**Kick-off: companion robot for home floors**

A consumer brand wants a small companion robot to sell to families with children of eight and over. We develop it, and a contract maker builds it. It balances on two wheels, turns its visor head and waves two arms. Its eyes and belly light up, and it listens and talks.

**Volume and cost:** 20,000 a year. Factory cost is at most €48, with tooling spread over three years.

**Size and mass:** standing straight with its arms down, it fits a box of 340 x 180 x 80 mm inside. Mass is at most 900 g.

**Movement**
- 0.5 m/s on hard floor and short carpet, and turns on the spot.
- Recovers by itself from a shove that leans it 10°, with 10 mm or more under the body at that lean.
- The head turns at least 50° each way. The arms rise from hanging to at least 100° forward.

**Power:** 7.4 V nominal, as in the brand's approved battery family. Average draw in play is 6 W, for at least 2 h. It charges from the brand's 12 V adapter, which has a 5.5 x 2.1 mm plug. The box holds no dock or stand.

**Handling by children**
- 50 N pressed down on the head.
- The head forced round with 1.5 N·m.
- 20 N sideways on an arm at the shoulder, and 5 N sideways at the root of the fingers.
- Toppling over on a hard floor, also with an arm raised.

Nothing inside may break when a child forces a joint.

**Standards:** EN 71-1 and EN 62115. The battery may be reached only with a tool, and its fasteners must not come loose as small parts.

**The maker** is a plastics moulder with its own electronics line. Its tools take at most three slides each. Assembly is by hand, with screwdrivers and hand presses, and there is no ultrasonic welding.

The designer's answer:

## What the brief comes down to

Three load cases set the structure: balancing, a child forcing a joint, and toppling on a raised arm. I put the centre of gravity at about 87 mm above the axle, still to be measured. A 10° lean then needs 0.9 kg x 9.81 x 0.087 m x sin 10° = 0.13 N·m, or 0.067 N·m a wheel.

| Axis | Needs | Has |
|---|---|---|
| Wheel | 0.067 N·m at 10° | 0.07 rated, 0.30 at stall |
| Shoulder | 0.01 N·m (21 g at half reach) | clutch 0.12, servo 0.19 |
| Neck | bearing friction, about 0.005 N·m | clutch 0.12, servo 0.19 |

## Main choices

| Question | Chosen | Loses |
|---|---|---|
| Wheel drive | brushed motor with moulded gears | gearless brushless motors: two of them and their three-phase drivers take too much of €48 |
| Gear stages | three | two: 7.2:1 each puts a 43 mm gear on the axle |
| Joint protection | slipping clutch in neck and shoulders | arm or head straight on the servo: a forced joint loads the servo's gears |
| Neck servo | beside a hollow post | under the post: no way through for the head's lead |
| Rest and charging | on its back, socket under the base | folding legs: more pieces and a drive |

With 64 mm wheels, the two-stage gear and its case leave about 8 mm above the floor, under the 10 mm asked. Wheels of 80 mm, the most the box allows, would cure that but need a quarter more torque for the same push. With three stages the case is only 13.9 mm in radius round the axle.

## Wheels that catch a fall

Stages of 12:44, 12:44 and 12:46 give 51.5:1. At stall, 8 mN·m x 51.5 x 0.9³ = 0.30 N·m. The motor's 12,500 rpm gives 243 rpm, or 0.8 m/s free, and about 0.6 m/s at 0.07 N·m.

The motors lie 15 mm above the axle line, over the arched underside. The right drive is the left one turned half round, so one set of tools makes both.

The axle is 5 mm stainless steel in a 684 and a 685 bearing. With 50 N on the head, each wheel carries (50 + 9) / 2 = 29 N. At 6.8 mm overhang that gives 22 MPa in the drilled 4.6 mm wheel seat.

The base's lower corner is 28 mm from the axle and the wheel's radius is 32 mm, so the base can't touch a flat floor at any tilt. At 10° it clears by 12 mm.

## Joints that a child may force

All three joints use the same detent: two acetal spring fingers whose noses lie in the grooves of a greased nylon cup. Two fingers x 8.5 N/mm x 0.6 mm lift x 10 mm radius x tan 48.5° (a 40° ramp with friction of 0.15) gives 0.12 N·m. With friction from 0.1 to 0.4, I estimate 0.10 to 0.19 N·m.

**Shoulders.** The arm's pivot runs in the torso's side wall and in a bulkhead 13 mm further in. 5 N at 62.5 mm below the axis puts 5 x 62.5 / 13 = 24 N on each bearing and next to none on the servo. A collar 0.3 mm off the shell passes side pushes straight to it.

Past the range of 30° back to 120° forward, a lug meets the rear shell. A topple on a raised arm may put 4 N·m there, an estimate to be tested. This pries the shells apart, so a screw stands beside each upper stop.

The arm's length is set by the wheel. The fingertips pass 3.5 mm above the tyre.

**Neck.** The post turns in a bush and in a second bearing in the frame. A 1:1 gear pair drives it, and its 8.6 mm bore takes seven wires. At 64° a lug meets the frame. 1.5 N·m at 12.1 mm is 124 N there, and about 40 MPa on the keys between lug and post.

## One frame, shells hung on it

The motors with their encoders take 61 mm of the 75 mm between the gear cases, so the 68 mm battery can't go there too. It sits higher, behind a frame plate 2 mm thick. The frame also carries drives, servos, neck and main board, so these are wired and tried before any shell goes on.

Ten 25 mm screws and two of 10 mm from behind close torso, belt and base, and no screw shows in front.

## Materials and processes

At 20,000 a year, moulding suits every shaped plastic piece.

| Pieces | Material | Process and what it asks |
|---|---|---|
| Head, torso, base shells | PC-ABS | moulded; 2.2 mm walls, split front and rear |
| Belt, arms, wheel hubs, caps, eye carrier, battery cover, neck collar and trough, head side inserts, belly reflector | ABS | moulded |
| Frame, gear cases | PA6-GF30 | moulded; the frame uses all three slides |
| Cluster gears, clutches, neck post and pinion | acetal | moulded |
| Motor pinion, output and neck gears, pivots, bush | PA6 | moulded; runs against acetal |
| Visor, eyes, belly light | PC | moulded, polished or frosted |
| Tyre | TPE | moulded over the hub, keyed and bonded |
| Axle | stainless 303 | turned, knurled, bearing seats ground |
| Battery pads | PU foam | die-cut |
| Main, belly and eye boards | FR4 | etched, soldered |

Bought: two 130-size motors with encoders, three metal-geared micro servos, a two-cell 18650 pack, bearings, clips, screws, speaker, switch and sockets.

## Power and wiring

Two cells in series give the 7.4 V. 7.4 V x 2.2 Ah = 16.3 Wh, and nine tenths of that at 6 W lasts 2.4 h. The main switch cuts every drive. It is sunk in the back, so the robot can lie on it.

Switch and speaker hang on service loops of about 150 mm, so the open back can lie beside the robot while it is plugged in. The controller does not start the wheels while the adapter is connected.

## Assembly and service

1. Close the greased gear cases. Screw drives, board and servos to the frame, then add arms and neck.
2. Fit the belly light to the front belt and the charging socket to the front base.
3. Lay belt, base and frame into the front torso. Close base, belt and torso from behind.
4. Close the head round the neck's collar. Press on the wheels, screw them and snap on the caps.
5. Plug in the battery and close its cover.

The battery comes out with two captive screws. A wheel is pulled off its knurl after its cap and screw are out.

## Check against the brief

| Target | Verdict |
|---|---|
| Box 340 x 180 x 80 mm | met: 296 x 155 x 64 mm |
| 900 g | estimated at 864 g; to be weighed |
| 0.5 m/s | about 0.6 m/s calculated; to be tested. Separate drives turn it on the spot |
| Recovery from 10° | narrow margin at rated load, on an unmeasured centre of gravity; for moments there is 0.30 N·m at stall, or 0.12 at 0.5 m/s; to be tested |
| 10 mm clearance | met: 12 mm at 10° |
| Head 50°, arms 100° | met: 60° and 120° |
| 7.4 V, 6 W, 2 h | voltage met, the brand has yet to approve the pack; 5.8 W estimated, 2.4 h at 6 W; to be tested |
| 12 V adapter, no dock | met: 5.5 x 2.1 mm socket, charger circuit to 8.4 V |
| Lights, listening, talking | speaker and sound holes drawn; lamps and microphone aren't in the model yet and must be placed on their boards |
| 50 N, 1.5 N·m, 20 N, 5 N | to be tested |
| Toppling | to be tested, first at the shoulder stops |
| Joints forced without damage | to be tested: slip may reach 0.19 N·m, as much as the servo gives; the wheels have no clutch and turn their motors back. If servos suffer, lower noses in grooves shallower than 0.85 mm must reduce the slip; tooth stress in a jerked wheel is to be worked out |
| EN 71-1, EN 62115 | battery access as asked: the screws' 2.6 mm threads can't fall through the cover's 2.2 mm holes; the rest to be tested |
| Three slides, no welding | met: three in the frame; pieces are screwed, pressed, snapped or glued |
| €48 | not costed; 37 moulded designs make tooling the main risk, so tool quotes are needed before release |

Weak spots, open until the brand has answered:
- The neck is built for toppling, not for a fall from a table.
- With everything working without a pause, it draws about 14 W and runs 1 h.
- The wheel caps come off at an estimated 30 N, which a child can pull. To hold harder, their hooks need squarer backs.

design.py (build123d, millimetres) builds the pieces and their assembly, and ends with product, the parts list, where each made piece names the folder of its shop programs. Its other words: bodies: what moves as one, the first standing still; joins: how the copies of a body hold; joints: a tree, each at 0 in the pose drawn; couples: gears, screws, belts and cables; rolls: how it runs on the floor; cables: drawn only; order: each copy with the way it comes from, and how far; show: about six seconds of the product at work; along: threaded on before the wire is fixed; yearly: how many are made in a year; spec: the ratings, loads, sizes and flows of such a product; drives: what moves each axis; tools: tool points with their payload; balances: it walks, flies, swims or balances. Part 1 of 3:

FILE: design.py
"""Companion robot that balances on two wheels, pans its visor head and waves two arms."""
import functools
import math

from build123d import *


# x runs along the axle to the robot's left, the face looks to -y. Shells are moulded along y.
# Drive, wheel and shoulder pieces have z along their axis, measured from the robot's middle.
FRONT, REAR = -1, 1
LEFT, RIGHT = 1, -1
WALL, INSIDE_R = 2.2, 0.8
DRAFT, RIB_DRAFT, BORE_DRAFT = 1, 0.5, 0.6
PLAY = 0.2
LIP = 1.2  # height of the stepped joint between two shells
LEAD_IN = 0.3
HEAD_PAN, LEFT_ARM_SWING = -20, 11

# Thread-forming screws, large, small and the servos': thread, pilot, clearance, boss
SCREW_D, PILOT, CLEAR, BOSS_D = 2.6, 2.1, 2.9, 5.6
SMALL_D, SMALL_PILOT, SMALL_CLEAR, SMALL_BOSS_D = 2.2, 1.8, 2.5, 5
SERVO_SCREW_D, SERVO_PILOT = 2, 1.6
WELL_D, WELL_OD, WELL_FLOOR = 5.6, 8.6, 2

# Torso, belt and base: half outlines as (x, z, corner radius), and half depths
TORSO_W, TORSO_DEPTH = 65.5, 32
TORSO = [(0, 138, 44), (TORSO_W, 82, 6.5), (TORSO_W, 199.3, 26), (0, 187.2, 180)]
TORSO_TOP = 200
RECESS = [(0, -28.5, 150), (57, -20.5, 22), (57, 20.5, 22), (0, 28.5, 150)]  # the opening round the neck, as (x, y, radius)
BELT_W, BELT_DEPTH, BELT_TOP = 61, TORSO_DEPTH - WALL, 150
BELT = [(0, 42.5, 48), (BELT_W, 63.5, 10), (BELT_W, BELT_TOP, 0)]
BELT_EDGE = [(70, 30, 0), (70, 101, 0), (0, 142, 44)]  # upper edge, under the torso
BASE_W, BASE_DEPTH, BASE_R, BASE_BOTTOM, BASE_TOP = 58, 23, 5, 16, 85
ARCH_W, ARCH_TOP = 32, 30
BASE_EDGE = [(45.5, BASE_TOP), (45.5, 63), (38, 58.5), (0, 51)]  # upper edge, inside the belt
FLOOR_Z, FLOOR_END, FLOOR_NOTCH = (33, 35), 43.8, (37, 15.4)

# Frame, and where the shells are screwed to it
PLATE_FRONT, PLATE_REAR, PILLAR_END, PILLAR_D, PILLAR_SEAT = 1.5, 3.5, -11.5, 8.4, 1.2
FRAME = [(36.7, 59.3, 2), (36.7, 73.3, 0), (55, 73.3, 2), (55, 108, 0), (57.5, 114, 0), (57.5, 128, 3),
         (34.5, 137, 0), (34.5, 172, 0), (28, 179.5, 0)]
TORSO_SCREWS, BELT_SCREWS, BASE_SCREWS = [(21.5, 174), (52, 122)], [(50.5, 101)], [(50.5, 78)]
FOOT_SCREWS = [(25, 31)]
TAB_X, TAB_SCREW_Z, TAB_PEG_Z, TAB_PEG_D = 41.5, (76.5, 93), 84.5, 4.6
SOCKET_WINDOWS = [(8, 100, 111), (12.5, 117, 142.4)]  # half width, bottom and top; behind the main board's rear sockets
RIB_X, RIB_T, RIB_Y, NECK_WEB_Y, NECK_WEB_Z = (15, 27.2), 1.6, 11, -7, (172.5, 176.4)

# Battery of two 18650 cells, its pocket and cover
PACK, PACK_Z = (68, 18.8, 37.2), 80.3
POCKET_W, POCKET_H, POCKET_WALL, PLUG_BAY = 34.7, 19, 2, (22, 113)
COVER_Y, COVER_SEAT, COVER_EAR = BELT_DEPTH - WALL, 25.8, 4.6
PAD, PAD_R, PAD_X = (8, 26, 4), 2, 24
CAPTIVE_L, CAPTIVE_NECK, CAPTIVE_HOLE = 12, (1.9, 6.4), 2.2  # the cover's screws: length, their necked shank, and its hole
PACK_Y = (PLATE_REAR + COVER_Y) / 2

# Back panel and charging socket
SWITCH_AT, SWITCH_BODY, SWITCH_Y = (-38, 146), (19, 12.7), TORSO_DEPTH - 5.5  # sunk, so that the shell takes a fall
JACK_AT, JACK_D = (0, -11), 8  # (x, y) under the base's arch: the robot is laid on its back to be plugged in, and rests there
SPEAKER_Z, SPEAKER_D, SPEAKER_LUG, SPEAKER_Y = 152, 28, 17.5, 23.8

# Belly light
BELLY_Z, RING_R, LENS_R, DISH_R, CAP_R = 101, 28.3, 21.7, 16.5, 8
LENS_PROUD, DISH_DEPTH, LAMP_PLAY = 1.2, 1.5, 0.25
RING_FLANGE = WALL + 1.4  # depths behind the belt's face
CAP_SEAT, REFLECTOR_DEPTH, REFLECTOR_T = 2.6, 9.6, 1.6
BELLY_SCREW_X, BELLY_LED_R, BELLY_LEDS = 34.5, 14.5, 6

# Boards: (width, height), holes and sockets from the board's middle
BOARD_T, BOARD_HOLE = 1.6, 2.5
MAIN_BOARD, MAIN_Z, MAIN_Y = (72, 63), 99.5, -2.5
MAIN_HOLES = [(32.5, -28), (32.5, 18.5)]
BELLY_BOARD, BELLY_SOCKET = (77, 44), (31.5, -22)
EYE_BOARD, EYE_HOLES, EYE_SOCKET = (90, 30), [(0, -9), (0, 10)], (9, -9)
IR_OFFSET, SOUND_HOLE, SOUND_PITCH = 4.8, 1.5, 3.5  # infrared lamp and receiver lie in the eyes' wells, the microphone between them
SOCKET = {  # JST: pitch, ends, depth, height, and how far the plug stands out
    "SH": (1, 2, 4.25, 2.9, 2), "PH": (2, 1.9, 7.6, 4.8, 2), "XH": (2.5, 2.4, 11.5, 6.1, 2), "VH": (3.96, 0, 10.9, 8.5, 5.6)}
EDGE = MAIN_BOARD[1] / 2
MAIN_SOCKETS = {  # side entry, on the front: x and y of the mouth, JST series, pins
    "right servo": (-30.5, EDGE, "PH", 3), "neck servo": (-21.4, EDGE, "PH", 3), "head": (19, EDGE - 1, "SH", 7),
    "left servo": (30.5, EDGE, "PH", 3), "left motor": (-9, -EDGE, "PH", 6), "right motor": (6.2, -EDGE, "PH", 6),
    "charger": (18.1, -EDGE, "XH", 2), "belly": (26, -EDGE, "PH", 2)}
# Top entry, on the rear, plugged straight in from behind: one under the battery cover, one for the switch and the speaker
REAR_SOCKETS = {"battery": (0, 6, "VH", 3), "back": (0, 23, "VH", 4)}
UPRIGHT_PINS = (1.7, 0.55)  # their pins' holes, and how far these lie above the socket's middle

# Wheels
WHEEL_R, WHEEL_IN, WHEEL_OUT, LAND_R = 32, 61, 73, 31.3
RIBS, TREAD_RIB = 50, 1.9
WEB_T, CAP_T, TYRE_R, DRUM_R = 2, 1.7, (27.5, 29.5), 25.5
HOOK_R, HOOK_T, HOOK_W, BARB, BARB_BACK = 12, 1.5, 6, 0.7, 30
BARB_CREST = WHEEL_IN - (BARB - 0.05) * math.tan(math.radians(BARB_BACK))

# Wheel drive: 12:44, 12:44 and 12:46 at module 0.5 make 51.5:1
MODULE, SHIFT, BACKLASH = 0.5, 0.3, 0.05
PINION_Z, WHEEL_Z, OUTPUT_Z = 12, 44, 46
STAGE, LAST_STAGE = MODULE * (PINION_Z + WHEEL_Z) / 2, MODULE * (PINION_Z + OUTPUT_Z) / 2
STAGE_ANGLES = (66, 115, 230)
CASE_X, SPLIT_X, LID_X, CASE_WALL, CASE_R = 37.5, 46, 55.2, 1.8, 13.9
CASE_SCREWS = [(17, -2), (12.8, 38)]
GEAR_X, GEAR_FACE, PINION_FACE, OUTPUT_X, OUTPUT_FACE = (39.6, 43), 2.8, 6, 46.8, 5
PIN_D, PIN_L, PIN_X, PIN_BOSS = 2, 18, 35.5, 4.6
GATE_AT, GATE_WELL_D, GATE_WELL_DEPTH = (3.8, 0), 2.8, 0.6  # sinks the gate's stub below the cluster gear's running face
GATE_RELIEF_D, GATE_RELIEF = 11, 0.3  # in the case's floor, where the first gear's stub passes
MOTOR_D, MOTOR_FLATS, MOTOR_L, MOTOR_SHAFT, MOTOR_HOLES = 20.2, 15.4, 25, 2, 6.2
SHAFT_FLAT, MOTOR_PINION_X, MOTOR_PINION_FACE, MOTOR_PINION_L = 0.5, 39.5, 3, 4.2
INNER_BEARING, OUTER_BEARING = (4, 9, 4), (5, 11, 5)  # 684 and 685
AXLE_X, AXLE_SHOULDER = (32, 67), 37.8
AXLE_SHANK, AXLE_COLLAR = 4.8, (6, 54.2, 55)  # the collar stops the output gear; diameter, from and to
GEAR_SEAT, WHEEL_SEAT, SEAT_PRESS, KNURL_RISE = 5, 4.6, 0.08, 0.12  # both seats are knurled straight; the teeth rise so far above them
CLIP_X, CLIP_GROOVE, CLIP_GROOVE_W, CLIP_T = 33.1, 3.2, 0.7, 0.6  # DIN 6799
AXLE_THREAD, AXLE_THREAD_L, AXLE_DRILL, WHEEL_WEB = 2.5, 6, (2.05, 8.2), 1.6

# Micro servo, from the foot of its 20-tooth spline
SERVO, SERVO_BOSS, SERVO_OFFSET, SERVO_HOLES = (12.2, 22.8, 28.5), 4, 5.4, 14
SERVO_TAB, SPLINE_D, SPLINE_L, SPLINE_TEETH = (-10, -7.5), 4.8, 3.5, 20
POST_W, POST_L = 4.4, 7.5

# Arms
SHOULDER_Z, ARM_IN, ARM_T = 160, 71.5, 3
ARM_TOP, ARM_CORNER = 17.7, (24.8, 15.5)
ARM_SIDE = [(17.4, -60), (15.7, -71), (12.5, -80.5), (7.6, -89)]
FINGER_TIP, SLOT_ROOT, SLOT_W = (4.2, -92.5), (6.6, -62.5), 2.4
# Pivot, and the housing in the torso that gives it a second bearing and its stops
SERVO_X, PIVOT_D, PIVOT_FLANGE, PIVOT_FLOOR, PIVOT_MOUTH = 45, 15, (19.5, 61.5, 62.9), 59.7, 49.8
ARM_BOSS, ARM_BOSS_END, ARM_COLLAR = (7, 1.2), 61.5, (18.2, 65.8)  # the boss is square: side and corner radius
HUB_BOSS, HUB_DISC, HORN_WEB = 7.8, 2.5, 1.2
ARM_RANGE, ARM_OVERRUN, LUG_R, LUG_X = (-30, 120), 3, 14, 53.2
LUG_AHEAD, LUG_HALF = 90 - sum(ARM_RANGE) / 2, 90 - (ARM_RANGE[1] - ARM_RANGE[0]) / 2 - ARM_OVERRUN  # degrees from the arm, and to each side
HOUSING_X, HOUSING_T, HOUSING_RIBS = 50.4, 1.8, {FRONT: 15, REAR: 13.2}  # the ribs lie so far from the pivot's axis
ARM_SPOKE, SPOKE_PLAY = 1.6, 0.1  # four spokes tie the arm's boss to its collar, and lie in slots of the pivot
SHOULDER_SCREWS = [(44.5, TORSO_SCREWS[0][1])]  # they keep the seam shut when an arm is driven against its stop
TIE_RIB = 15  # height of the rib between the upper screws

# Detent clutch of shoulders and neck: two acetal fingers of 8.5 N/mm, whose noses lie in the grooves of a greased nylon cup.
CLUTCH_R, CUP_R, GROOVE_DEPTH, DETENT_RAMP, DETENT_PRELOAD = 10, 12, 0.85, 40, 0.2
FINGER_W, FINGER_T, FINGER_L, FINGER_FACE, NOSE_L, NOSE_R = 6, 1.3, 9.8, 9.2, 1.9, 0.8

# Neck
POST_D, POST_Z, COLLAR_D, COLLAR_FLARE, COLLAR_TOP = 25.5, (183, 196), 34, (19.3, 207.5, 210.5), 227
LINER_Z, LINER_LAP = (179.5, 181.5), 1.8
# Bearing and gears of the neck
JOURNAL_D, STUB_D, NECK_BORE, BUSH_D, BUSH_FLANGE, SHELF_Z = 17, 14, 8.6, 20, 25, 171.5
ROOT_R, KEY_W, KEY_R, BEARING_WALL = 1, 4, 5.8, 2.5
NECK_MODULE, NECK_TEETH, NECK_GEAR_Z, NECK_GEAR_FACE, NECK_SERVO_Z = 0.8, 24, 166.1, 5, 165
NECK_CLIP, NECK_STOP, COLLAR_SCREW_X, COLLAR_FLOOR = (12, 1.3), (13.3, 4), 8.3, 2.6
NECK_SHOULDER, NECK_CUP = NECK_GEAR_Z + NECK_GEAR_FACE, (NECK_GEAR_Z - 4.7, NECK_GEAR_Z - 1.5)  # the cup's mouth and floor
NECK_CLUTCH_Z = (147.6, NECK_CUP[1] - 0.5 - NOSE_L - FINGER_L)  # the ring that carries the fingers
LOWER_BEARING_Z = (SOCKET_WINDOWS[1][2], NECK_CLUTCH_Z[0] - PLAY)
NECK_END_PLAY = 0.6  # between the clip and the frame; the head's weight keeps the post down on its bush
NECK_CLIP_Z = LOWER_BEARING_Z[0] - NECK_END_PLAY - NECK_CLIP[1]
NECK_GROOVE = (NECK_CLIP_Z, NECK_CLIP_Z + NECK_CLIP[1] + 0.1)
NECK_TIP = NECK_CLIP_Z - 1.8
NECK_PINION_Z = (NECK_GEAR_Z + 2 * PLAY - NECK_SERVO_Z, NECK_GEAR_Z + NECK_GEAR_FACE - NECK_SERVO_Z)  # the gear's cup passes under its teeth
NECK_PINION_FOOT = 0.8  # its hub stands so far above the servo's case, which clears the gate's stub
NECK_SERVO_Y = -math.sqrt((NECK_MODULE * NECK_TEETH) ** 2 - SERVO_OFFSET ** 2)

# Head: three sections as (x, crown, chin, half depth), each deepest at CHEEK_Z; its back mirrors its face
HEAD_MIDDLE, HEAD_TEMPLE, HEAD_END = (0, 296, 208, 31), (71, 273.6, 222.3, 19.5), (77.5, 264.5, 230, 13.2)
CHEEK_Z = 238
BROW = [(0.2, 0.955), (0.45, 0.76), (0.72, 0.43), (0.93, 0.14)]  # shares of depth and of height
JAW = [(0.92, 0.27), (0.64, 0.61), (0.32, 0.88)]
VISOR = [(0, 281.6), (19, 279.5), (38, 273.5), (56, 264.4), (62, 259), (64.2, 251), (62, 244.8), (55, 242.6),
         (40, 243.6), (20, 245.2), (0, 245.7)]
VISOR_LAP, VISOR_T, VISOR_STEP, CARRIER_T, LENS_T = 3.5, 2.4, 2, 1.8, 1.5
EYE_AT, EYE, EYE_TILT = (28.2, 259), (17, 8.8), -40
EYE_GATE_ROOM = (0.5, 2.2)  # out from the lens and along it: a nick in each seat takes the gate's stub
EAR = [(0, 231, 3), (12.3, 238.5, 0.6), (0, 263.5, 0.6)]
EAR_LAND, EAR_TAPER = 0.7, 0.08  # straight rim of a side insert, and the share that it narrows by each mm behind it
CARRIER_Y, CARRIER_TAB = -0.7, 1.8
CARRIER_SCREWS = [(44, 235.5), (0, 288.5)]
COLLAR_EAR_AT, EAR_TAB_AT, CROWN_SCREW_AT, TAB_T, EAR_SPIGOT = (25.5, 223), (66.5, 237.5), (60, 271.5), 2, 4.4

AXES = {"x": Vector(1, 0, 0), "y": Vector(0, 1, 0), "z": Vector(0, 0, 1)}
CUT, KEEP = Mode.SUBTRACT, Mode.INTERSECT


# ---------------------------------------------------------------- sketches and features

def pair(points):
    """The points and their mirror images about the centre line."""
    return [q for x, *rest in points for q in ([(x, *rest), (-x, *rest)] if x else [(x, *rest)])]


def polar(r, angle, start=(0, 0)):
    return start[0] + r * math.cos(math.radians(angle)), start[1] + r * math.sin(math.radians(angle))


def lean(length, draft):
    return abs(length) * math.tan(math.radians(draft))


def polygon(corners):
    """A closed outline through corners of (u, v) or (u, v, radius)."""
    with BuildSketch() as sketch:
        with BuildLine():
            ends = []
            for k, corner in enumerate(corners):
                at, r = Vector(corner[:2]), corner[2] if len(corner) > 2 else 0
                a, b = ((Vector(c[:2]) - at).normalized() for c in (corners[k - 1], corners[(k + 1) % len(corners)]))
                half = math.radians(a.get_angle(b)) / 2
                ends.append((at + a * r / math.tan(half), at + b * r / math.tan(half)))
                if r:
                    ThreePointArc(ends[-1][0], at + (a + b).normalized() * (r / math.sin(half) - r), ends[-1][1])
            for k in range(len(ends)):
                Line(ends[k - 1][1], ends[k][0])
        make_face()
    return sketch.sketch


def symmetric(half):
    return polygon(half + [(-x, *rest) for x, *rest in reversed(half) if x])


def oblong(u0, u1, v0, v1, r=0):
    return polygon([(u0, v0, r), (u1, v0, r), (u1, v1, r), (u0, v1, r)])


def oval(a, b, at=(0, 0), tilt=0):
    with BuildSketch() as sketch:
        with Locations(at):
            Ellipse(a, b, rotation=tilt)
    return sketch.sketch


def keyed(d, *flats):
    """A round section with one flat toward +u, or with two, each given from the axis."""
    with BuildSketch() as sketch:
        Circle(d / 2)
        add(oblong(-flats[1] if len(flats) > 1 else -d, flats[0], -d, d), mode=KEEP)
    return sketch.sketch


def wrapped(circles):
    """The outline of a band drawn anticlockwise round circles of (centre, radius)."""
    with BuildSketch() as sketch:
        with BuildLine():
            normals = [math.degrees(math.atan2(q[1] - p[1], q[0] - p[0]) - math.acos((r - s) / math.dist(p, q)))
                       for (p, r), (q, s) in zip(circles, circles[1:] + circles[:1])]
            for k, (centre, r) in enumerate(circles):
                before, after, (onward, s) = normals[k - 1], normals[k], circles[(k + 1) % len(circles)]
                CenterArc(centre, r, before, (after - before) % 360)
                Line(polar(r, after, centre), polar(s, after, onward))
        make_face()
    return sketch.sketch


def inset(sketch, amount):
    return Sketch([Face(f.outer_wire().offset_2d(-amount, kind=Kind.INTERSECTION)) for f in sketch.faces()])


def plane(axis, at):
    """The sketch plane across an axis: (y, z) for x, (x, z) for y, (x, y) for z."""
    return {"x": Plane.YZ.offset(at), "y": Plane.XZ.offset(-at), "z": Plane.XY.offset(at)}[axis]


def pad(sketch, axis, start, end, draft=0, mode=Mode.ADD):
    """Extrudes a sketch along an axis; with draft it narrows from start to end."""
    if draft:
        return blend(sketch, inset(sketch, lean(end - start, draft)), axis, start, end, mode)
    return extrude((plane(axis, start) * sketch).faces(), abs(end - start), dir=AXES[axis] * (end - start), mode=mode)


def blend(first, last, axis, start, end, mode=Mode.ADD):
    return loft([(plane(axis, start) * first).face(), (plane(axis, end) * last).face()], ruled=True, mode=mode)


def turned(profile, axis="z", points=((0, 0),), mode=Mode.ADD):
    """Revolves a profile of (radius, height[, corner radius]) about the axis, once at each point."""
    with BuildPart() as one:
        revolve((Plane.XZ * polygon([(r, -h if axis == "y" else h, *rest) for r, h, *rest in profile])).faces(), Axis.Z)
    return add([plane(axis, 0).location * Pos(point) * one.part for point in points], mode=mode)


def peg(d, points, axis, start, end, draft=0, mode=Mode.ADD):
    """Round bosses of diameter d at their start; a negative draft widens them toward the end."""
    return turned([(0, start), (d / 2, start), (d / 2 - lean(end - start, draft), end), (0, end)], axis, points, mode)


def hole(d, points, axis, mouth, end, draft=0, mode=CUT):
    """Holes with a lead-in at their mouth."""
    step = math.copysign(LEAD_IN, end - mouth)
    return turned([(0, mouth), (d / 2 + LEAD_IN, mouth), (d / 2, mouth + step), (d / 2 - lean(end - mouth, draft), end), (0, end)],
                  axis, points, mode)


def pilot(d, points, axis, mouth, end):
    """Cored holes for thread-forming screws; the deep ones taper."""
    deep = abs(end - mouth) > 3 * d
    return hole(d + 0.1 * deep, points, axis, mouth, end, BORE_DRAFT * deep)


ON_AXIS = [(0, 0)]


def seam(outline, side):
    """The stepped joint: a tongue on the front shell, a rebate in the rear one."""
    if side == FRONT:
        with BuildSketch() as tongue:
            add(outline(WALL / 2 + 0.05))
            add(outline(WALL - 0.1), mode=CUT)
        pad(tongue.sketch, "y", 0, LIP)
    else:
        pad(outline(WALL / 2 - 0.05), "y", 0, LIP + 0.1, mode=CUT)


def front_bosses(points, depth):
    """Ribbed bosses from a front shell's wall into the seats of the frame's pillars"""
    wall, tip = -(depth - WALL), PILLAR_END + PILLAR_SEAT
    peg(BOSS_D, points, "y", tip, wall, -RIB_DRAFT)
    for x, z in points:
        for w, h in ((4.6, 0.7), (0.7, 4.6)):
            pad(oblong(x - w, x + w, z - h, z + h), "y", wall, PILLAR_END - 4, RIB_DRAFT)
    pilot(PILOT, points, "y", tip, wall + 0.3)


def well_holes(points, floor, depth, mode=CUT):
    return peg(WELL_D, points, "y", floor + WELL_FLOOR, depth + 1, -RIB_DRAFT, mode)


def wells(points, floor, depth):
    """Deep screw wells of a rear shell."""
    peg(WELL_OD, points, "y", floor, depth - WALL / 2, -RIB_DRAFT)
    well_holes(points, floor, depth)
    peg(CLEAR, points, "y", floor, floor + WELL_FLOOR, mode=CUT)


def spur(module, teeth, shift=0.0, backlash=BACKLASH):
    """An involute gear of 20 degrees with a tooth on +u; each flank is an arc through three of its points."""
    pitch, angle = module * teeth / 2, math.radians(20)
    base, tip, root = pitch * math.cos(angle), pitch + module * (1 + shift), pitch - module * (1.25 - shift)
    thick = module * (math.pi / 2 + 2 * shift * math.tan(angle)) - backlash
    involute = lambda a: math.tan(a) - a
    half = lambda r: math.degrees(thick / (2 * pitch) + involute(angle) - involute(math.acos(min(base / r, 1))))
    low = max(base, root)
    flank = [low, (low + tip) / 2, tip]
    step = 360 / teeth
    with BuildLine() as tooth:
        for way in (-1, 1):
            ThreePointArc(*[polar(r, way * half(r)) for r in flank])
            if root < low:
                Line(polar(root, way * half(low)), polar(low, way * half(low)))
        Line(polar(tip, -half(tip)), polar(tip, half(tip)))
        Line(polar(root, half(low)), polar(root, step - half(low)))
    return Sketch([Face(Wire([edge.rotate(Axis.Z, k * step) for k in range(teeth) for edge in tooth.edges()]))])


def meshed(phase, teeth, toward, mate_teeth):
    """The angle at which a mate, lying in direction toward, meshes with a gear that stands at phase."""
    return toward + 180 + 180 / mate_teeth - (phase - toward) * teeth / mate_teeth


def spline_section(play=0.0):
    """The servo's 4.8 spline."""
    return polygon([polar(SPLINE_D / 2 + play - 0.25 * (k % 2), 180 * k / SPLINE_TEETH) for k in range(2 * SPLINE_TEETH)])


def vee(apex, foot, r=0):
    """A detent's nose or groove on +u."""
    half = (apex - foot) / math.tan(math.radians(DETENT_RAMP))
    return polygon([(foot, -half), (apex, 0, r), (foot, half)])


def detent_grooves(mouth, floor):
    for turn in (0, 180):
        pad(Rot(0, 0, turn) * vee(CLUTCH_R + GROOVE_DEPTH, CLUTCH_R - 1), "z", floor, mouth, -RIB_DRAFT * (abs(floor - mouth) > 4), CUT)


def finger_base():
    """The outline of the disc or ring that carries the fingers."""
    face = FINGER_FACE - lean(FINGER_L, BORE_DRAFT)
    return keyed(2 * math.hypot(face, FINGER_W / 2 + PLAY), face, face)


def detent_fingers(root):
    """Two spring fingers along z. They stand as moulded, so their noses reach into the grooves' flanks by the preload."""
    nose, tip, foot = root + FINGER_L, root + FINGER_L + NOSE_L, FINGER_FACE - lean(FINGER_L, BORE_DRAFT)
    apex = CLUTCH_R + GROOVE_DEPTH + DETENT_PRELOAD
    with BuildPart() as finger:
        pad(polygon([(foot - FINGER_T, root), (foot, root), (FINGER_FACE, nose), (FINGER_FACE, tip), (FINGER_FACE - FINGER_T + 0.02, tip)]),
            "y", -FINGER_W, FINGER_W)
        pad(oblong(0, CUP_R, -FINGER_W / 2, FINGER_W / 2), "z", root, tip, BORE_DRAFT, KEEP)
        pad(vee(apex, FINGER_FACE - 0.3, NOSE_R), "z", nose, tip)
        pad(polygon([(apex, tip - 1), (apex, tip), (apex - 1, tip)]), "y", -FINGER_W, FINGER_W, mode=CUT)
    with PolarLocations(0, 2):
        add(finger.part)


# ---------------------------------------------------------------- torso, belt and base

def recess(by=0.0):
    return inset(symmetric(RECESS), -by) if by else symmetric(RECESS)


def belt_room(side, mode=CUT, bottom=80):
    return pad(oblong(-BELT_W - PLAY, BELT_W + PLAY, bottom, 137), "y", -2 * side, side * BELT_DEPTH, DRAFT, mode)


def room(outline, side, depth):
    """Hollows a shell, with a radius at the foot of its walls."""
    with BuildPart() as core:
        pad(inset(outline, WALL), "y", 0, side * depth, DRAFT)
        fillet(core.faces().sort_by(Axis.Y)[0 if side == FRONT else -1].edges(), INSIDE_R)
    return add(core.part, mode=CUT)


def shoulder_housings(side):
    """Half a bulkhead round each pivot's cup, tied to the side wall by two ribs; the rear shell's ribs end at the seam as the arm's stops"""
    rib, reach = HOUSING_T, HOUSING_RIBS[side]
    with BuildPart() as housing:
        for by, draft, mode in ((rib / 2, RIB_DRAFT, Mode.ADD), (-rib / 2, -RIB_DRAFT, CUT)):
            pad(oblong(HOUSING_X + rib / 2 - by, TORSO_W + 4 - by, SHOULDER_Z - reach - by, SHOULDER_Z + reach + by), "y", side * BELT_DEPTH, 0, draft, mode)
        pad(inset(symmetric(TORSO), WALL - 0.3), "y", 0, side * BELT_DEPTH, DRAFT, KEEP)
        peg(2 * (CUP_R + PLAY), [(0, SHOULDER_Z)], "x", HOUSING_X - 1, LUG_X, mode=CUT)
        if side == REAR:
            pad(oblong(PIVOT_FLANGE[1] + PLAY, TORSO_W, 0, TORSO_TOP), "y", 0, LIP + 0.1, mode=CUT)
        mirror(about=Plane.YZ)
    return add(housing.part)


def torso_shell(side):
    with BuildPart() as shell:
        pad(symmetric(TORSO), "y", 0, side * TORSO_DEPTH, DRAFT)
        fillet(shell.faces().sort_by(Axis.Y)[0 if side == FRONT else -1].edges(), 0.6)
        room(symmetric(TORSO), side, BELT_DEPTH)
        seam(lambda by: inset(symmetric(TORSO), by), side)
        shoulder_housings(side)
        # A rib ties the upper screws together and, in the front shell, to both housings
        rib_x, rib_z = HOUSING_X + 0.8 if side == FRONT else SHOULDER_SCREWS[0][0], TORSO_SCREWS[0][1]
        pad(oblong(-rib_x, rib_x, rib_z - 0.7, rib_z + 0.7), "y", side * BELT_DEPTH, side * (BELT_DEPTH - TIE_RIB), RIB_DRAFT)
        belt_room(side)
        pad(recess(), "z", LINER_Z[0] - 2, TORSO_TOP, mode=CUT)
        peg(PIVOT_D + 0.4, [(0, SHOULDER_Z)], "x", -ARM_IN, ARM_IN, mode=CUT)
    return shell.part


def make_torso_front():
    with BuildPart() as shell:
        add(torso_shell(FRONT))
        front_bosses(pair(TORSO_SCREWS + SHOULDER_SCREWS), TORSO_DEPTH)
    return shell.part


def switch_hollow(by=0.0):
    """The hollow in which the switch lies"""
    (x, z), w, h = SWITCH_AT, SWITCH_BODY[0] / 2 + 2.5 + by, SWITCH_BODY[1] / 2 + 2.5 + by
    return oblong(x - w, x + w, z - h, z + h, 1.5 + by)


def make_torso_rear():
    """With the speaker's slots and the switch's opening"""
    lugs, boss_tip, stop_z = pair([(SPEAKER_LUG, SPEAKER_Z)]), PILLAR_END + PILLAR_SEAT, SHOULDER_Z + HOUSING_RIBS[REAR]
    with BuildPart() as shell:
        add(torso_shell(REAR))
        # The upper stops' ribs run on to the wells of the shoulder screws
        for x, _ in pair(SHOULDER_SCREWS):
            web = oblong(x, math.copysign(HOUSING_X + HOUSING_T / 2, x), stop_z - HOUSING_T / 2, stop_z + HOUSING_T / 2)
            pad(web, "y", BELT_DEPTH, PLATE_REAR, RIB_DRAFT)
        wells(pair(TORSO_SCREWS + SHOULDER_SCREWS), PLATE_REAR, TORSO_DEPTH)
        # At the shoulders, sleeves reach from the wells to the front shell's bosses
        peg(BOSS_D, pair(SHOULDER_SCREWS), "y", boss_tip, PLATE_REAR, -RIB_DRAFT)
        peg(CLEAR, pair(SHOULDER_SCREWS), "y", PLATE_REAR, boss_tip, -BORE_DRAFT, CUT)
        peg(SMALL_BOSS_D, lugs, "y", SPEAKER_Y + 1, BELT_DEPTH, -RIB_DRAFT)
        pilot(SMALL_PILOT, lugs, "y", SPEAKER_Y + 1, TORSO_DEPTH - 1.1)
        pad(switch_hollow(1.8), "y", SWITCH_Y - WALL, BELT_DEPTH, -2 * DRAFT)
        pad(switch_hollow(), "y", SWITCH_Y, TORSO_DEPTH + 1, -2 * DRAFT, CUT)
        with BuildSketch(mode=Mode.PRIVATE) as openings:
            for row, length in ((-8, 14), (-4, 20), (0, 22), (4, 20), (8, 14)):
                with Locations((0, SPEAKER_Z + row)):
                    SlotOverall(length, 1.8)
            with Locations(SWITCH_AT):
                Rectangle(SWITCH_BODY[0] + PLAY, SWITCH_BODY[1] + PLAY)
        pad(openings.sketch, "y", SWITCH_Y - WALL, TORSO_DEPTH, mode=CUT)
    return shell.part


def base_plan(by=0.0):
    """The base seen from above, drafted toward front and rear."""
    w, d = BASE_W - by, BASE_DEPTH - by
    return symmetric([(w - lean(d, DRAFT), -d, BASE_R - by), (w, 0, 0), (w - lean(d, DRAFT), d, BASE_R - by)])


def belt_shell(side):
    with BuildPart() as shell:
        pad(symmetric(BELT), "y", 0, side * BELT_DEPTH, DRAFT)
        room(symmetric(BELT), side, COVER_Y)
        seam(lambda by: inset(symmetric(BELT), by), side)
        pad(base_plan(-PLAY), "z", ARCH_TOP, BASE_TOP, mode=CUT)
        pad(symmetric(BELT_EDGE), "y", -2 * side, side * TORSO_DEPTH, DRAFT, KEEP)
    return shell.part


def make_belt_front():
    lamp_screws = pair([(BELLY_SCREW_X, BELLY_Z)])
    with BuildPart() as shell:
        add(belt_shell(FRONT))
        front_bosses(pair(BELT_SCREWS), BELT_DEPTH)
        peg(SMALL_BOSS_D, lamp_screws, "y", REFLECTOR_DEPTH - BELT_DEPTH, -COVER_Y, -RIB_DRAFT)
        pilot(SMALL_PILOT, lamp_screws, "y", REFLECTOR_DEPTH - BELT_DEPTH, -COVER_Y - 0.3)
        hole(2 * (RING_R + LAMP_PLAY), [(0, BELLY_Z)], "y", -COVER_Y, -BELT_DEPTH)
    return shell.part


def pocket_outline(by, r):
    """The battery's pocket, with a bay above it for the plug, the lead's slack and a finger on each side."""
    w, h, (bay_w, bay_top) = POCKET_W + by, POCKET_H + by, PLUG_BAY
    return symmetric([(w, PACK_Z - h, r), (w, PACK_Z + h, r), (bay_w + by, PACK_Z + h, 1), (bay_w + by, bay_top + by, r)])


def cover_outline(by=0.0):
    with BuildSketch() as sketch:
        add(pocket_outline(POCKET_WALL + by, 3 + by))
        with Locations((0, TAB_PEG_Z)):
            SlotCenterToCenter(2 * TAB_X, 2 * (COVER_EAR + by))
    return sketch.sketch


def make_belt_rear():
    """With the battery's opening"""
    with BuildPart() as shell:
        add(belt_shell(REAR))
        wells(pair(BELT_SCREWS), PLATE_REAR, BELT_DEPTH)
        pad(cover_outline(PLAY), "y", COVER_Y, BELT_DEPTH, mode=CUT)
    return shell.part


def make_battery_cover():
    """Its necked screws stay in it: their threads are wider than its holes"""
    screws = pair([(TAB_X, TAB_PEG_Z)])
    with BuildPart() as cover:
        pad(cover_outline(), "y", COVER_Y, BELT_DEPTH)
        peg(WELL_OD, screws, "y", COVER_SEAT, COVER_Y)
        for z in (PACK_Z - POCKET_H + 2, PACK_Z + POCKET_H - 2):
            pad(oblong(2 - POCKET_W, POCKET_W - 2, z - 0.7, z + 0.7), "y", COVER_Y, COVER_Y - 4, RIB_DRAFT)
        hole(WELL_D, screws, "y", BELT_DEPTH, COVER_Y - 0.2)
        peg(CAPTIVE_HOLE, screws, "y", COVER_SEAT, COVER_Y, mode=CUT)
    return cover.part


def base_face():
    """The base seen from the front: two feet, the arch between them, and two ears."""
    wide = BASE_W + 2
    with BuildSketch() as sketch:
        with BuildLine():
            ThreePointArc((-ARCH_W, BASE_BOTTOM), (0, ARCH_TOP), (ARCH_W, BASE_BOTTOM))
            for way in (LEFT, RIGHT):
                Polyline(*[(way * x, z) for x, z in [(ARCH_W, BASE_BOTTOM), (wide, BASE_BOTTOM), (wide, BASE_TOP), *BASE_EDGE]])
        make_face()
        fillet([v for v in sketch.vertices() if abs(abs(v.X) - ARCH_W) < 0.1], 5)
    return sketch.sketch


def base_shell(side):
    with BuildPart() as floor:
        pad(oblong(-FLOOR_END, FLOOR_END, *FLOOR_Z), "y", side * (BASE_DEPTH - WALL), 0, RIB_DRAFT)
        for way in (LEFT, RIGHT):
            pad(oblong(way * FLOOR_NOTCH[0], way * BASE_W, 0, BASE_TOP), "y", 0, side * FLOOR_NOTCH[1], DRAFT, CUT)
            pad(oblong(way * (AXLE_X[0] - 0.6), way * BASE_W, 0, BASE_TOP), "y", 0, side * 7, DRAFT, CUT)
    with BuildPart() as shell:
        pad(base_plan(), "z", 0, BELT_TOP)
        pad(base_plan(WALL), "z", 0, BELT_TOP, mode=CUT)
        split(bisect_by=Plane.XZ, keep=Keep.TOP if side == FRONT else Keep.BOTTOM)
        seam(lambda by: inset(oblong(-BASE_W, BASE_W, 0, BELT_TOP), by), side)
        pad(base_face(), "y", -2 * side, side * (BASE_DEPTH + 1), DRAFT, KEEP)
        hole(OUTER_BEARING[1] + 3.8, [(0, WHEEL_R)], "x", -WHEEL_IN, WHEEL_IN)  # backs the gear lid's boss in a knock
        add(floor.part)
    return shell.part


def make_base_front():
    with BuildPart() as shell:
        add(base_shell(FRONT))
        front_bosses(pair(BASE_SCREWS), BASE_DEPTH)
        peg(BOSS_D, pair(FOOT_SCREWS), "y", 0, WALL - BASE_DEPTH, -RIB_DRAFT)
        pilot(PILOT, pair(FOOT_SCREWS), "y", 0, WALL - BASE_DEPTH + 0.3)
        # The charging socket sits in the floor, between two ribs that take the push of its plug
        for x, _ in pair([(JACK_D + 1, 0)]):
            pad(oblong(x - 0.7, x + 0.7, ARCH_TOP, FLOOR_Z[0] + 1), "y", WALL - BASE_DEPTH, -2, RIB_DRAFT)
        hole(JACK_D + PLAY, [JACK_AT], "z", *FLOOR_Z)
    return shell.part


def make_base_rear():
    with BuildPart() as shell:
        add(base_shell(REAR))
        for x, z in pair(BASE_SCREWS):
            pad(oblong(x, math.copysign(BASE_W - WALL + 0.2, x), z - 3.2, z + 3.2), "y", PLATE_REAR, BASE_DEPTH - WALL, -BORE_DRAFT)
        wells(pair(BASE_SCREWS), PLATE_REAR, BASE_DEPTH)
        wells(pair(FOOT_SCREWS), 0, BASE_DEPTH)
    return shell.part


# ---------------------------------------------------------------- frame

SHOULDER_POSTS = [SHOULDER_Z - SERVO_OFFSET + way * SERVO_HOLES for way in (-1, 1)]
SHOULDER_SEAT, NECK_SEAT = SERVO_X + SERVO_TAB[0], NECK_SERVO_Z + SERVO_TAB[0]
CAPTIVE_SEAT = COVER_Y - 0.2 - CAPTIVE_NECK[1]  # the cover's screws find their thread from here on, so that they come free in the cover
NECK_POSTS = pair([(SERVO_HOLES, NECK_SERVO_Y)])
SHELL_SCREWS = pair(TORSO_SCREWS + BELT_SCREWS + BASE_SCREWS)
TAB_SCREWS = pair([(TAB_X, z) for z in TAB_SCREW_Z])
MAIN_SCREWS = pair([(x, MAIN_Z + z) for x, z in MAIN_HOLES])


def stem_r(z):
    """The drafted stem of the neck post at that height."""
    return STUB_D / 2 - lean(NECK_SHOULDER - z, BORE_DRAFT)


def make_frame():
    """Carries drives, servos, neck, main board and battery; the shells are screwed through its pillars."""
    window, servo_foot = SERVO_HOLES - POST_W / 2, SERVO_X - SERVO[2] - 0.3
    pegs, (ring_low, ring_high) = pair([(TAB_X, TAB_PEG_Z)]), LOWER_BEARING_Z
    # The inner ribs spread past the rear socket, into the walls of the plug's bay
    ribs = [[(PLUG_BAY[0] + POCKET_WALL / 2, PLUG_BAY[1]), (RIB_X[0], ring_low - 2), (RIB_X[0], LINER_Z[0] - 2.5)],
            [(RIB_X[1], PACK_Z + POCKET_H + 1), (RIB_X[1], LINER_Z[0])]]
    with BuildPart() as pocket:
        pad(pocket_outline(POCKET_WALL, 2), "y", PLATE_REAR, COVER_Y, RIB_DRAFT)
        pad(pocket_outline(0, 0.5), "y", PLATE_REAR, COVER_Y, -RIB_DRAFT, CUT)
    with BuildPart() as frame:
        pad(symmetric(FRAME), "y", PLATE_FRONT, PLATE_REAR)
        add(pocket.part)
        # Stiffening ribs, and windows for the servos, the neck gear and the rear sockets
        for way in (LEFT, RIGHT):
            for rib in ribs:
                pad(polygon([(way * x + by * RIB_T / 2, z) for by in (1, -1) for x, z in rib[::by]]), "y", PLATE_REAR, RIB_Y, RIB_DRAFT)
            pad(oblong(way * servo_foot, way * BASE_W, SHOULDER_POSTS[0] + POST_W / 2, SHOULDER_POSTS[1] - POST_W / 2),
                "y", PLATE_FRONT, SERVO[0] / 2 + 0.3, mode=CUT)
        for w, low in ((window, ring_high), (CUP_R + 2 * PLAY, NECK_SEAT + 2)):
            pad(oblong(-w, w, low, SHELF_Z), "y", PLATE_FRONT, PLATE_REAR, mode=CUT)
        for w, low, high in SOCKET_WINDOWS:
            pad(oblong(-w, w, low, high, 1), "y", PLATE_FRONT, PLATE_REAR, mode=CUT)
        # Pillars for the shell screws; webs tie the upper two to the neck's housing
        peg(PILLAR_D, SHELL_SCREWS, "y", PLATE_FRONT, PILLAR_END, RIB_DRAFT)
        for z in NECK_WEB_Z:
            pad(oblong(-TORSO_SCREWS[0][0], TORSO_SCREWS[0][0], z - RIB_T / 2, z + RIB_T / 2), "y", PLATE_FRONT, NECK_WEB_Y, RIB_DRAFT)
        peg(CLEAR, SHELL_SCREWS, "y", PLATE_FRONT, PLATE_REAR, mode=CUT)
        peg(CLEAR, SHELL_SCREWS, "y", PLATE_FRONT, PILLAR_END, -BORE_DRAFT, CUT)
        hole(BOSS_D + PLAY, SHELL_SCREWS, "y", PILLAR_END, PILLAR_END + PILLAR_SEAT)
        # Bosses for the drives, the battery cover and the main board
        peg(BOSS_D, TAB_SCREWS, "y", PLATE_REAR, RIB_Y, RIB_DRAFT)
        pilot(PILOT, TAB_SCREWS, "y", PLATE_FRONT, RIB_Y)
        peg(BOSS_D, pegs, "y", COVER_SEAT, PLATE_REAR, -RIB_DRAFT)
        peg(TAB_PEG_D, pegs, "y", PLATE_FRONT, -1)
        hole(CLEAR, pegs, "y", COVER_SEAT, CAPTIVE_SEAT, BORE_DRAFT)
        for mouth in (CAPTIVE_SEAT, -1):
            pilot(PILOT, pegs, "y", mouth, (COVER_SEAT - 1) / 2)
        peg(SMALL_BOSS_D, MAIN_SCREWS, "y", MAIN_Y, PLATE_FRONT, -RIB_DRAFT)
        pilot(SMALL_PILOT, MAIN_SCREWS, "y", MAIN_Y, PLATE_REAR)
        # Posts for the three servos
        for way in (LEFT, RIGHT):
            for z in SHOULDER_POSTS:
                pad(oblong(way * (SHOULDER_SEAT - POST_L), way * SHOULDER_SEAT, z - POST_W / 2, z + POST_W / 2), "y", PLATE_FRONT, -2.6, RIB_DRAFT)
            pilot(SERVO_PILOT, [(0, z) for z in SHOULDER_POSTS], "x", way * SHOULDER_SEAT, way * (SHOULDER_SEAT - POST_L + 1.2))
        for x, y in NECK_POSTS:
            pad(oblong(x - POST_W / 2, x + POST_W / 2, NECK_SEAT - POST_L, NECK_SEAT + 0.17), "y", PLATE_FRONT, y - 2.6, RIB_DRAFT)
        pilot(SERVO_PILOT, NECK_POSTS, "z", NECK_SEAT + LEAD_IN, NECK_SEAT - POST_L + 1.2)
        # Housing of the neck bush, and the lower bearing of the post, with a web to the ribs
        for r, low, high in ((BUSH_D / 2 + BEARING_WALL, SHELF_Z, LINER_Z[0]), (stem_r(ring_high) + BEARING_WALL, ring_low, ring_high)):
            pad(oblong(-r, r, -r, r + PLATE_FRONT, r - 0.1), "z", low, high)
        web = (ring_low + ring_high) / 2
        pad(oblong(-RIB_X[0], RIB_X[0], web - RIB_T / 2, web + RIB_T / 2), "y", PLATE_REAR, RIB_Y, RIB_DRAFT)
        hole(BUSH_D, ON_AXIS, "z", LINER_Z[0], SHELF_Z, BORE_DRAFT)
        hole(2 * stem_r(ring_high) + PLAY, ON_AXIS, "z", ring_high, ring_low, BORE_DRAFT)
        pad(oblong(-12, 12, -BUSH_D, NECK_WEB_Y), "z", SHELF_Z, SHELF_Z + SPLINE_L + PLAY, mode=CUT)  # the neck pinion goes in here
    return frame.part


def make_battery_pad():
    """Soft open-cell polyurethane, about 20 kPa when squeezed by a third: the cover's two strips push it with under 10 N."""
    with BuildPart() as foam:
        pad(oblong(-PAD[0] / 2, PAD[0] / 2, -PAD[1] / 2, PAD[1] / 2, PAD_R), "z", 0, PAD[2])
    return foam.part


# ---------------------------------------------------------------- belly light; z is the depth behind the belt's face

def make_belly_ring():
    bore = LENS_R + LAMP_PLAY
    with BuildPart() as ring:
        turned([(bore - 0.05, 0), (RING_R, 0), (RING_R, WALL), (RING_R + 2, WALL), (RING_R + 2, RING_FLANGE),
                (bore + LEAD_IN, RING_FLANGE), (bore, RING_FLANGE - LEAD_IN)])
    return ring.part


def make_belly_lens():
    """A raised rim round a shallow dish."""
    bore, rim = CAP_R + 0.1, -LENS_PROUD
    with BuildPart() as lens:
        turned([(bore, rim + DISH_DEPTH), (DISH_R - 3.5, rim + DISH_DEPTH, 7), (DISH_R, rim, 2), (LENS_R - 1.2, rim, 1), (LENS_R - 0.05, 0),
                (LENS_R, RING_FLANGE), (LENS_R + 2, RING_FLANGE), (LENS_R + 2, RING_FLANGE + 1.3), (LENS_R - 1.9, RING_FLANGE + 1.3),
                (LENS_R - 2.1, rim + WALL), (DISH_R + 0.5, rim + WALL), (DISH_R - 3.5, CAP_SEAT), (bore, CAP_SEAT)])
    return lens.part


def make_belly_cap():
    with BuildPart() as cap:
        turned([(0, -0.4), (CAP_R, -0.4, 0.6), (CAP_R, CAP_SEAT), (CAP_R + 1.5, CAP_SEAT), (CAP_R + 1.5, CAP_SEAT + 1.2),
                (CAP_R - 1.6, CAP_SEAT + 1.2), (CAP_R - 1.8, 1.4), (0, 1.4)])
    return cap.part


def make_belly_reflector():
    """Presses ring and cap into their seats, and keeps the red lamp from the cyan ones"""
    floor, back, rim, tube = REFLECTOR_DEPTH, REFLECTOR_DEPTH + REFLECTOR_T, RING_R + 2, CAP_R + 1.2
    with BuildPart() as reflector:
        turned([(2.5, floor), (tube - 1.7, floor), (tube - 1.5, CAP_SEAT + 1.2), (tube, CAP_SEAT + 1.2), (tube + 0.2, floor),
                (rim - 1.8, floor), (rim - 1.6, RING_FLANGE), (rim - 0.2, RING_FLANGE), (rim, floor), (rim, back), (2.5, back)])
        for x, _ in pair([(BELLY_SCREW_X, 0)]):
            pad(oblong(math.copysign(rim - 4, x), x + math.copysign(3.5, x), -3.5, 3.5, 2), "z", floor, back)
        peg(SMALL_CLEAR, pair([(BELLY_SCREW_X, 0)]), "z", floor, back, mode=CUT)
        peg(6, [polar(BELLY_LED_R, 360 * k / BELLY_LEDS) for k in range(BELLY_LEDS)], "z", floor, back, mode=CUT)
    return reflector.part


# ---------------------------------------------------------------- boards

def bare_board(size, holes):
    with BuildPart() as board:
        pad(oblong(-size[0] / 2, size[0] / 2, -size[1] / 2, size[1] / 2, 1), "z", 0, BOARD_T)
        peg(BOARD_HOLE, holes, "z", 0, BOARD_T, mode=CUT)
    return board.part


def make_main_board():
    pins = [(x + SOCKET[series][0] * (k - (count - 1) / 2), y + UPRIGHT_PINS[1]) for x, y, series, count in REAR_SOCKETS.values() for k in range(count)]
    with BuildPart() as board:
        add(bare_board(MAIN_BOARD, pair(MAIN_HOLES)))
        peg(UPRIGHT_PINS[0], pins, "z", 0, BOARD_T, mode=CUT)
    return board.part


def make_belly_board():
    return bare_board(BELLY_BOARD, pair([(BELLY_SCREW_X, 0)]))


def make_eye_board():
    return bare_board(EYE_BOARD, EYE_HOLES)


# ---------------------------------------------------------------- wheel drive

SECOND_PIN = polar(LAST_STAGE, STAGE_ANGLES[0])
FIRST_PIN = polar(STAGE, STAGE_ANGLES[1], SECOND_PIN)
MOTOR_AT = polar(STAGE, STAGE_ANGLES[2], FIRST_PIN)
MOTOR_TURN = STAGE_ANGLES[2] + 90
MOTOR_SCREWS = [polar(way * MOTOR_HOLES, MOTOR_TURN, MOTOR_AT) for way in (1, -1)]
CASE_EAR, CASE_BOSS_END = 2, 39.5


def case_outline(round_axle, by=0.0):
    """The outside of the gear case, less by."""
    return wrapped([((0, 0), round_axle - by), (SECOND_PIN, 13.4 - by), (FIRST_PIN, 13.4 - by), (MOTOR_AT, 10.3 - by)])


def case_flange():
    with BuildSketch() as sketch:
        add(case_outline(CASE_R))
        for x, y in pair(CASE_SCREWS):
            inward = math.degrees(math.atan2((0 if y < 0 else FIRST_PIN[1]) - y, -x))
            with Locations(polar(2, inward, (x, y))):
                SlotCenterToCenter(4, 6, rotation=inward)
    return sketch.sketch


def make_gear_case():
    """The inner half: motor face, gear pins, seat of the 684 bearing, and the tab for the frame."""
    floor, seat = CASE_X + CASE_WALL, AXLE_SHOULDER - INNER_BEARING[2]
    with BuildPart() as case:
        pad(case_flange(), "z", SPLIT_X - CASE_WALL, SPLIT_X)
        pad(case_outline(7), "z", SPLIT_X - CASE_WALL, CASE_X, RIB_DRAFT)
        pad(oblong(-PLATE_FRONT - 0.04, PLATE_FRONT + 0.04, FIRST_PIN[1] + 12.5, TAB_SCREW_Z[1] + 4 - WHEEL_R), "z", SPLIT_X, CASE_X, RIB_DRAFT)
        peg(SMALL_BOSS_D, pair(CASE_SCREWS), "z", CASE_BOSS_END, SPLIT_X - CASE_WALL, -RIB_DRAFT)
        peg(INNER_BEARING[1] + 3.4, ON_AXIS, "z", seat, CASE_X, -DRAFT)
        pad(case_outline(7, 1.5), "z", SPLIT_X, floor, RIB_DRAFT, CUT)
        peg(GATE_RELIEF_D, [FIRST_PIN], "z", floor, floor - GATE_RELIEF, 10, CUT)
        for at, x in zip((FIRST_PIN, SECOND_PIN), GEAR_X):
            peg(PIN_BOSS, [at], "z", x - PLAY, floor - GATE_RELIEF, -RIB_DRAFT)
            peg(PIN_BOSS, [at], "z", CASE_X, PIN_X - 1.3, DRAFT)
            hole(PIN_D - 0.02, [at], "z", x - PLAY, PIN_X)
        hole(INNER_BEARING[1] - 0.05, ON_AXIS, "z", seat, AXLE_SHOULDER)
        peg(INNER_BEARING[1] - 1.2, ON_AXIS, "z", AXLE_SHOULDER, floor, mode=CUT)
        hole(6.1, [MOTOR_AT], "z", CASE_X, floor)
        peg(2.2, MOTOR_SCREWS, "z", CASE_X, floor, mode=CUT)
        pilot(SMALL_PILOT, pair(CASE_SCREWS), "z", SPLIT_X, CASE_BOSS_END)
        peg(CLEAR, [(z - WHEEL_R, TAB_X) for z in TAB_SCREW_Z], "x", -2, 2, mode=CUT)
        peg(TAB_PEG_D + PLAY, [(TAB_PEG_Z - WHEEL_R, TAB_X)], "x", -2, 2, mode=CUT)
    return case.part

def make_gear_lid():
    """The outer half, located by the gear pins, with the seat of the 685 bearing. A peg keeps the motor's pinion on its shaft."""
    floor, end = LID_X - CASE_WALL, LID_X + OUTER_BEARING[2]
    with BuildPart() as lid:
        pad(case_outline(CASE_R), "z", SPLIT_X, LID_X, RIB_DRAFT)
        fillet(lid.faces().sort_by(Axis.Z)[-1].edges(), 1.2)
        pad(case_flange(), "z", SPLIT_X, SPLIT_X + CASE_EAR)
        peg(OUTER_BEARING[1] + 3.4, ON_AXIS, "z", LID_X, end, RIB_DRAFT)
        pad(case_outline(CASE_R, 1.5), "z", SPLIT_X, floor, RIB_DRAFT, CUT)
        for at, x in zip((FIRST_PIN, SECOND_PIN), GEAR_X):
            tip = x + GEAR_FACE + PINION_FACE + PLAY
            peg(PIN_BOSS, [at], "z", tip, floor, -RIB_DRAFT)
            hole(PIN_D + 0.05, [at], "z", tip, PIN_X + PIN_L + 0.4)
        peg(2.4, [MOTOR_AT], "z", MOTOR_PINION_X + MOTOR_PINION_L + 0.3, floor, -DRAFT)
        hole(OUTER_BEARING[1] - 0.05, ON_AXIS, "z", end, LID_X)
        peg(OUTER_BEARING[1] - 1.2, ON_AXIS, "z", floor, LID_X, mode=CUT)
        peg(SMALL_CLEAR, pair(CASE_SCREWS), "z", SPLIT_X, SPLIT_X + CASE_EAR, mode=CUT)
    return lid.part


def make_motor_pinion():
    """Pressed on the motor's flatted shaft."""
    with BuildPart() as pinion:
        pad(spur(MODULE, PINION_Z, SHIFT), "z", 0, MOTOR_PINION_FACE)
        peg(4.4, ON_AXIS, "z", MOTOR_PINION_FACE, MOTOR_PINION_L)
        pad(keyed(MOTOR_SHAFT - 0.04, SHAFT_FLAT - 0.02), "z", 0, MOTOR_PINION_L, mode=CUT)
        turned([(0, 0), (MOTOR_SHAFT / 2 + LEAD_IN, 0), (0, MOTOR_SHAFT / 2 + LEAD_IN)], mode=CUT)
    return pinion.part


def make_cluster_gear():
    with BuildPart() as gear:
        pad(spur(MODULE, WHEEL_Z, -SHIFT), "z", 0, GEAR_FACE)
        turned([(4.2, GEAR_FACE), (4.5, 1.8), (8.5, 1.8), (8.8, GEAR_FACE)], mode=CUT)
        pad(spur(MODULE, PINION_Z, SHIFT), "z", GEAR_FACE, GEAR_FACE + PINION_FACE)
        hole(PIN_D + 0.1, ON_AXIS, "z", 0, GEAR_FACE + PINION_FACE)
        peg(GATE_WELL_D, [GATE_AT], "z", 0, GATE_WELL_DEPTH, 10, CUT)
    return gear.part


def make_output_gear():
    """Pressed over the axle's knurl, up to its collar; the bore has no draft."""
    length = AXLE_COLLAR[1] - OUTPUT_X
    with BuildPart() as gear:
        pad(spur(MODULE, OUTPUT_Z, -SHIFT), "z", 0, OUTPUT_FACE)
        peg(8.8, ON_AXIS, "z", OUTPUT_FACE, length, DRAFT)
        for face, web in ((0, 1.5), (OUTPUT_FACE, OUTPUT_FACE - 1.5)):
            turned([(4.6, face), (4.9, web), (8.7, web), (9, face)], mode=CUT)
        hole(GEAR_SEAT - SEAT_PRESS, ON_AXIS, "z", length, 0)
    return gear.part


def make_axle():
    """Gear and wheel sit on straight knurls, whose flanks bear 0.3 N m at under 6 MPa."""
    (inner, outer), tip, (collar, stop, back) = AXLE_X, AXLE_X[1] - AXLE_DRILL[1], AXLE_COLLAR
    small, large, groove, step = INNER_BEARING[0] / 2, OUTER_BEARING[0] / 2, CLIP_GROOVE / 2, LID_X + OUTER_BEARING[2]
    with BuildPart() as axle:
        turned([(0, inner), (small - LEAD_IN, inner), (small, inner + LEAD_IN), (small, CLIP_X), (groove, CLIP_X),
                (groove, CLIP_X + CLIP_GROOVE_W), (small, CLIP_X + CLIP_GROOVE_W), (small, AXLE_SHOULDER), (AXLE_SHANK / 2, AXLE_SHOULDER),
                (AXLE_SHANK / 2, OUTPUT_X - LEAD_IN), (GEAR_SEAT / 2, OUTPUT_X), (GEAR_SEAT / 2, stop), (collar / 2, stop), (collar / 2, back),
                (large, back), (large, step - PLAY), (WHEEL_SEAT / 2, step), (WHEEL_SEAT / 2, outer - LEAD_IN),
                (WHEEL_SEAT / 2 - LEAD_IN, outer), (0, outer)])
        peg(AXLE_THREAD, ON_AXIS, "z", outer - AXLE_THREAD_L, outer, mode=CUT)
        turned([(0, tip), (AXLE_DRILL[0] / 2, tip + 0.3 * AXLE_DRILL[0]), (AXLE_DRILL[0] / 2, outer), (0, outer)], mode=CUT)
    return axle.part


# ---------------------------------------------------------------- wheels

TYRE_X = (WHEEL_IN + WEB_T, WHEEL_OUT - CAP_T)
RIB_ANGLES = [90 + 360 * k / RIBS for k in range(RIBS)]


def ribbed(root, tip, width):
    """The tread's ribs, seen along the axle."""
    with BuildSketch() as sketch:
        with PolarLocations((root + tip) / 2, RIBS, RIB_ANGLES[0]):
            SlotOverall(tip - root, width)
    return sketch.sketch


def wheel_face(play=0.0):
    """A disc notched for the ends of the tyre's ribs."""
    with BuildSketch() as sketch:
        Circle(LAND_R)
        add(ribbed(WHEEL_R - TREAD_RIB - 0.1 - play, WHEEL_R + 2, TREAD_RIB + 2 * play), mode=CUT)
    return sketch.sketch


def make_wheel_hub():
    """A cage of white fingers, through which the tyre is moulded. It is pressed on the axle's knurl, in a bore without draft."""
    start, end = TYRE_X
    seat, nose = AXLE_X[1], LID_X + OUTER_BEARING[2] + 0.1
    with BuildSketch() as fingers:
        Circle(LAND_R)
        Circle(TYRE_R[1], mode=CUT)
        add(ribbed(DRUM_R, WHEEL_R + 2, TREAD_RIB), mode=CUT)
    with BuildPart() as finger:
        pad(Sketch([fingers.faces()[0]]), "z", start, end, RIB_DRAFT)
    with BuildPart() as hub:
        pad(wheel_face(), "z", WHEEL_IN, start)
        turned([(DRUM_R, start), (TYRE_R[0], start), (TYRE_R[0] - 0.15, end), (DRUM_R + 0.15, end)])
        turned([(0, nose), (3.7, nose), (3.7, WHEEL_IN), (5, WHEEL_IN), (4.8, seat + WHEEL_WEB), (0, seat + WHEEL_WEB)])
        for angle in (0, 45, 135, 180, 225, 315):
            pad(Rot(0, 0, angle) * oblong(4, DRUM_R + 1, -0.6, 0.6), "z", start, seat, RIB_DRAFT)
        hole(WHEEL_SEAT - SEAT_PRESS, ON_AXIS, "z", nose, seat)
        peg(AXLE_THREAD + 0.3, ON_AXIS, "z", seat, seat + WHEEL_WEB, mode=CUT)
        for way in (1, -1):
            pad(oblong(-HOOK_W / 2 - PLAY, HOOK_W / 2 + PLAY, way * (HOOK_R - 0.9), way * (HOOK_R + HOOK_T + 0.05)), "z", WHEEL_IN, start, mode=CUT)
        with PolarLocations(0, RIBS):
            add(finger.part)
    return hub.part


def make_tyre():
    """Moulded over the hub in a grade that bonds to ABS: a ring under the hub's fingers, and the dark ribs between them."""
    start, end = TYRE_X
    land, hub = LAND_R - 0.02, make_wheel_hub()
    with BuildPart() as tyre:
        turned([(DRUM_R + 1, start), (land, start), (land - lean(end - start, RIB_DRAFT), end), (DRUM_R + 1, end)])
        pad(ribbed(WHEEL_R - TREAD_RIB - 0.1, WHEEL_R, TREAD_RIB), "z", WHEEL_IN, WHEEL_OUT)
        add(hub, mode=CUT)
    return tyre.part


def make_hub_cap():
    """The wheel's plain face; two hooks hold it over the screw. Their sloping backs let it be prised off with about 30 N."""
    under, tip, back = TYRE_X[1], WHEEL_IN - 2.2, HOOK_R + HOOK_T
    barb = [(back - 0.5, tip), (back - 0.2, tip), (back + BARB, BARB_CREST - 0.25), (back + BARB, BARB_CREST),
            (back - 0.5, BARB_CREST + lean(BARB + 0.5, BARB_BACK))]
    notch_foot = WHEEL_R - TREAD_RIB - 0.1 - PLAY / 2
    with BuildPart() as lead_in:
        blend(*(oblong(notch_foot - by, WHEEL_R + 2, -w / 2, w / 2, w / 2 - 0.05) for by in (LEAD_IN, -0.05) for w in [TREAD_RIB + PLAY + 2 * by]),
              "z", under, under + 2 * LEAD_IN)
    with BuildPart() as cap:
        pad(wheel_face(PLAY / 2), "z", under, WHEEL_OUT)
        with PolarLocations(0, RIBS, RIB_ANGLES[0]):
            add(lead_in.part, mode=CUT)
        for way in (1, -1):
            pad(oblong(-HOOK_W / 2, HOOK_W / 2, way * HOOK_R, way * back), "z", under, tip, RIB_DRAFT)
            pad(polygon([(way * r, z) for r, z in barb]), "x", -HOOK_W / 2 + PLAY, HOOK_W / 2 - PLAY)
    return cap.part
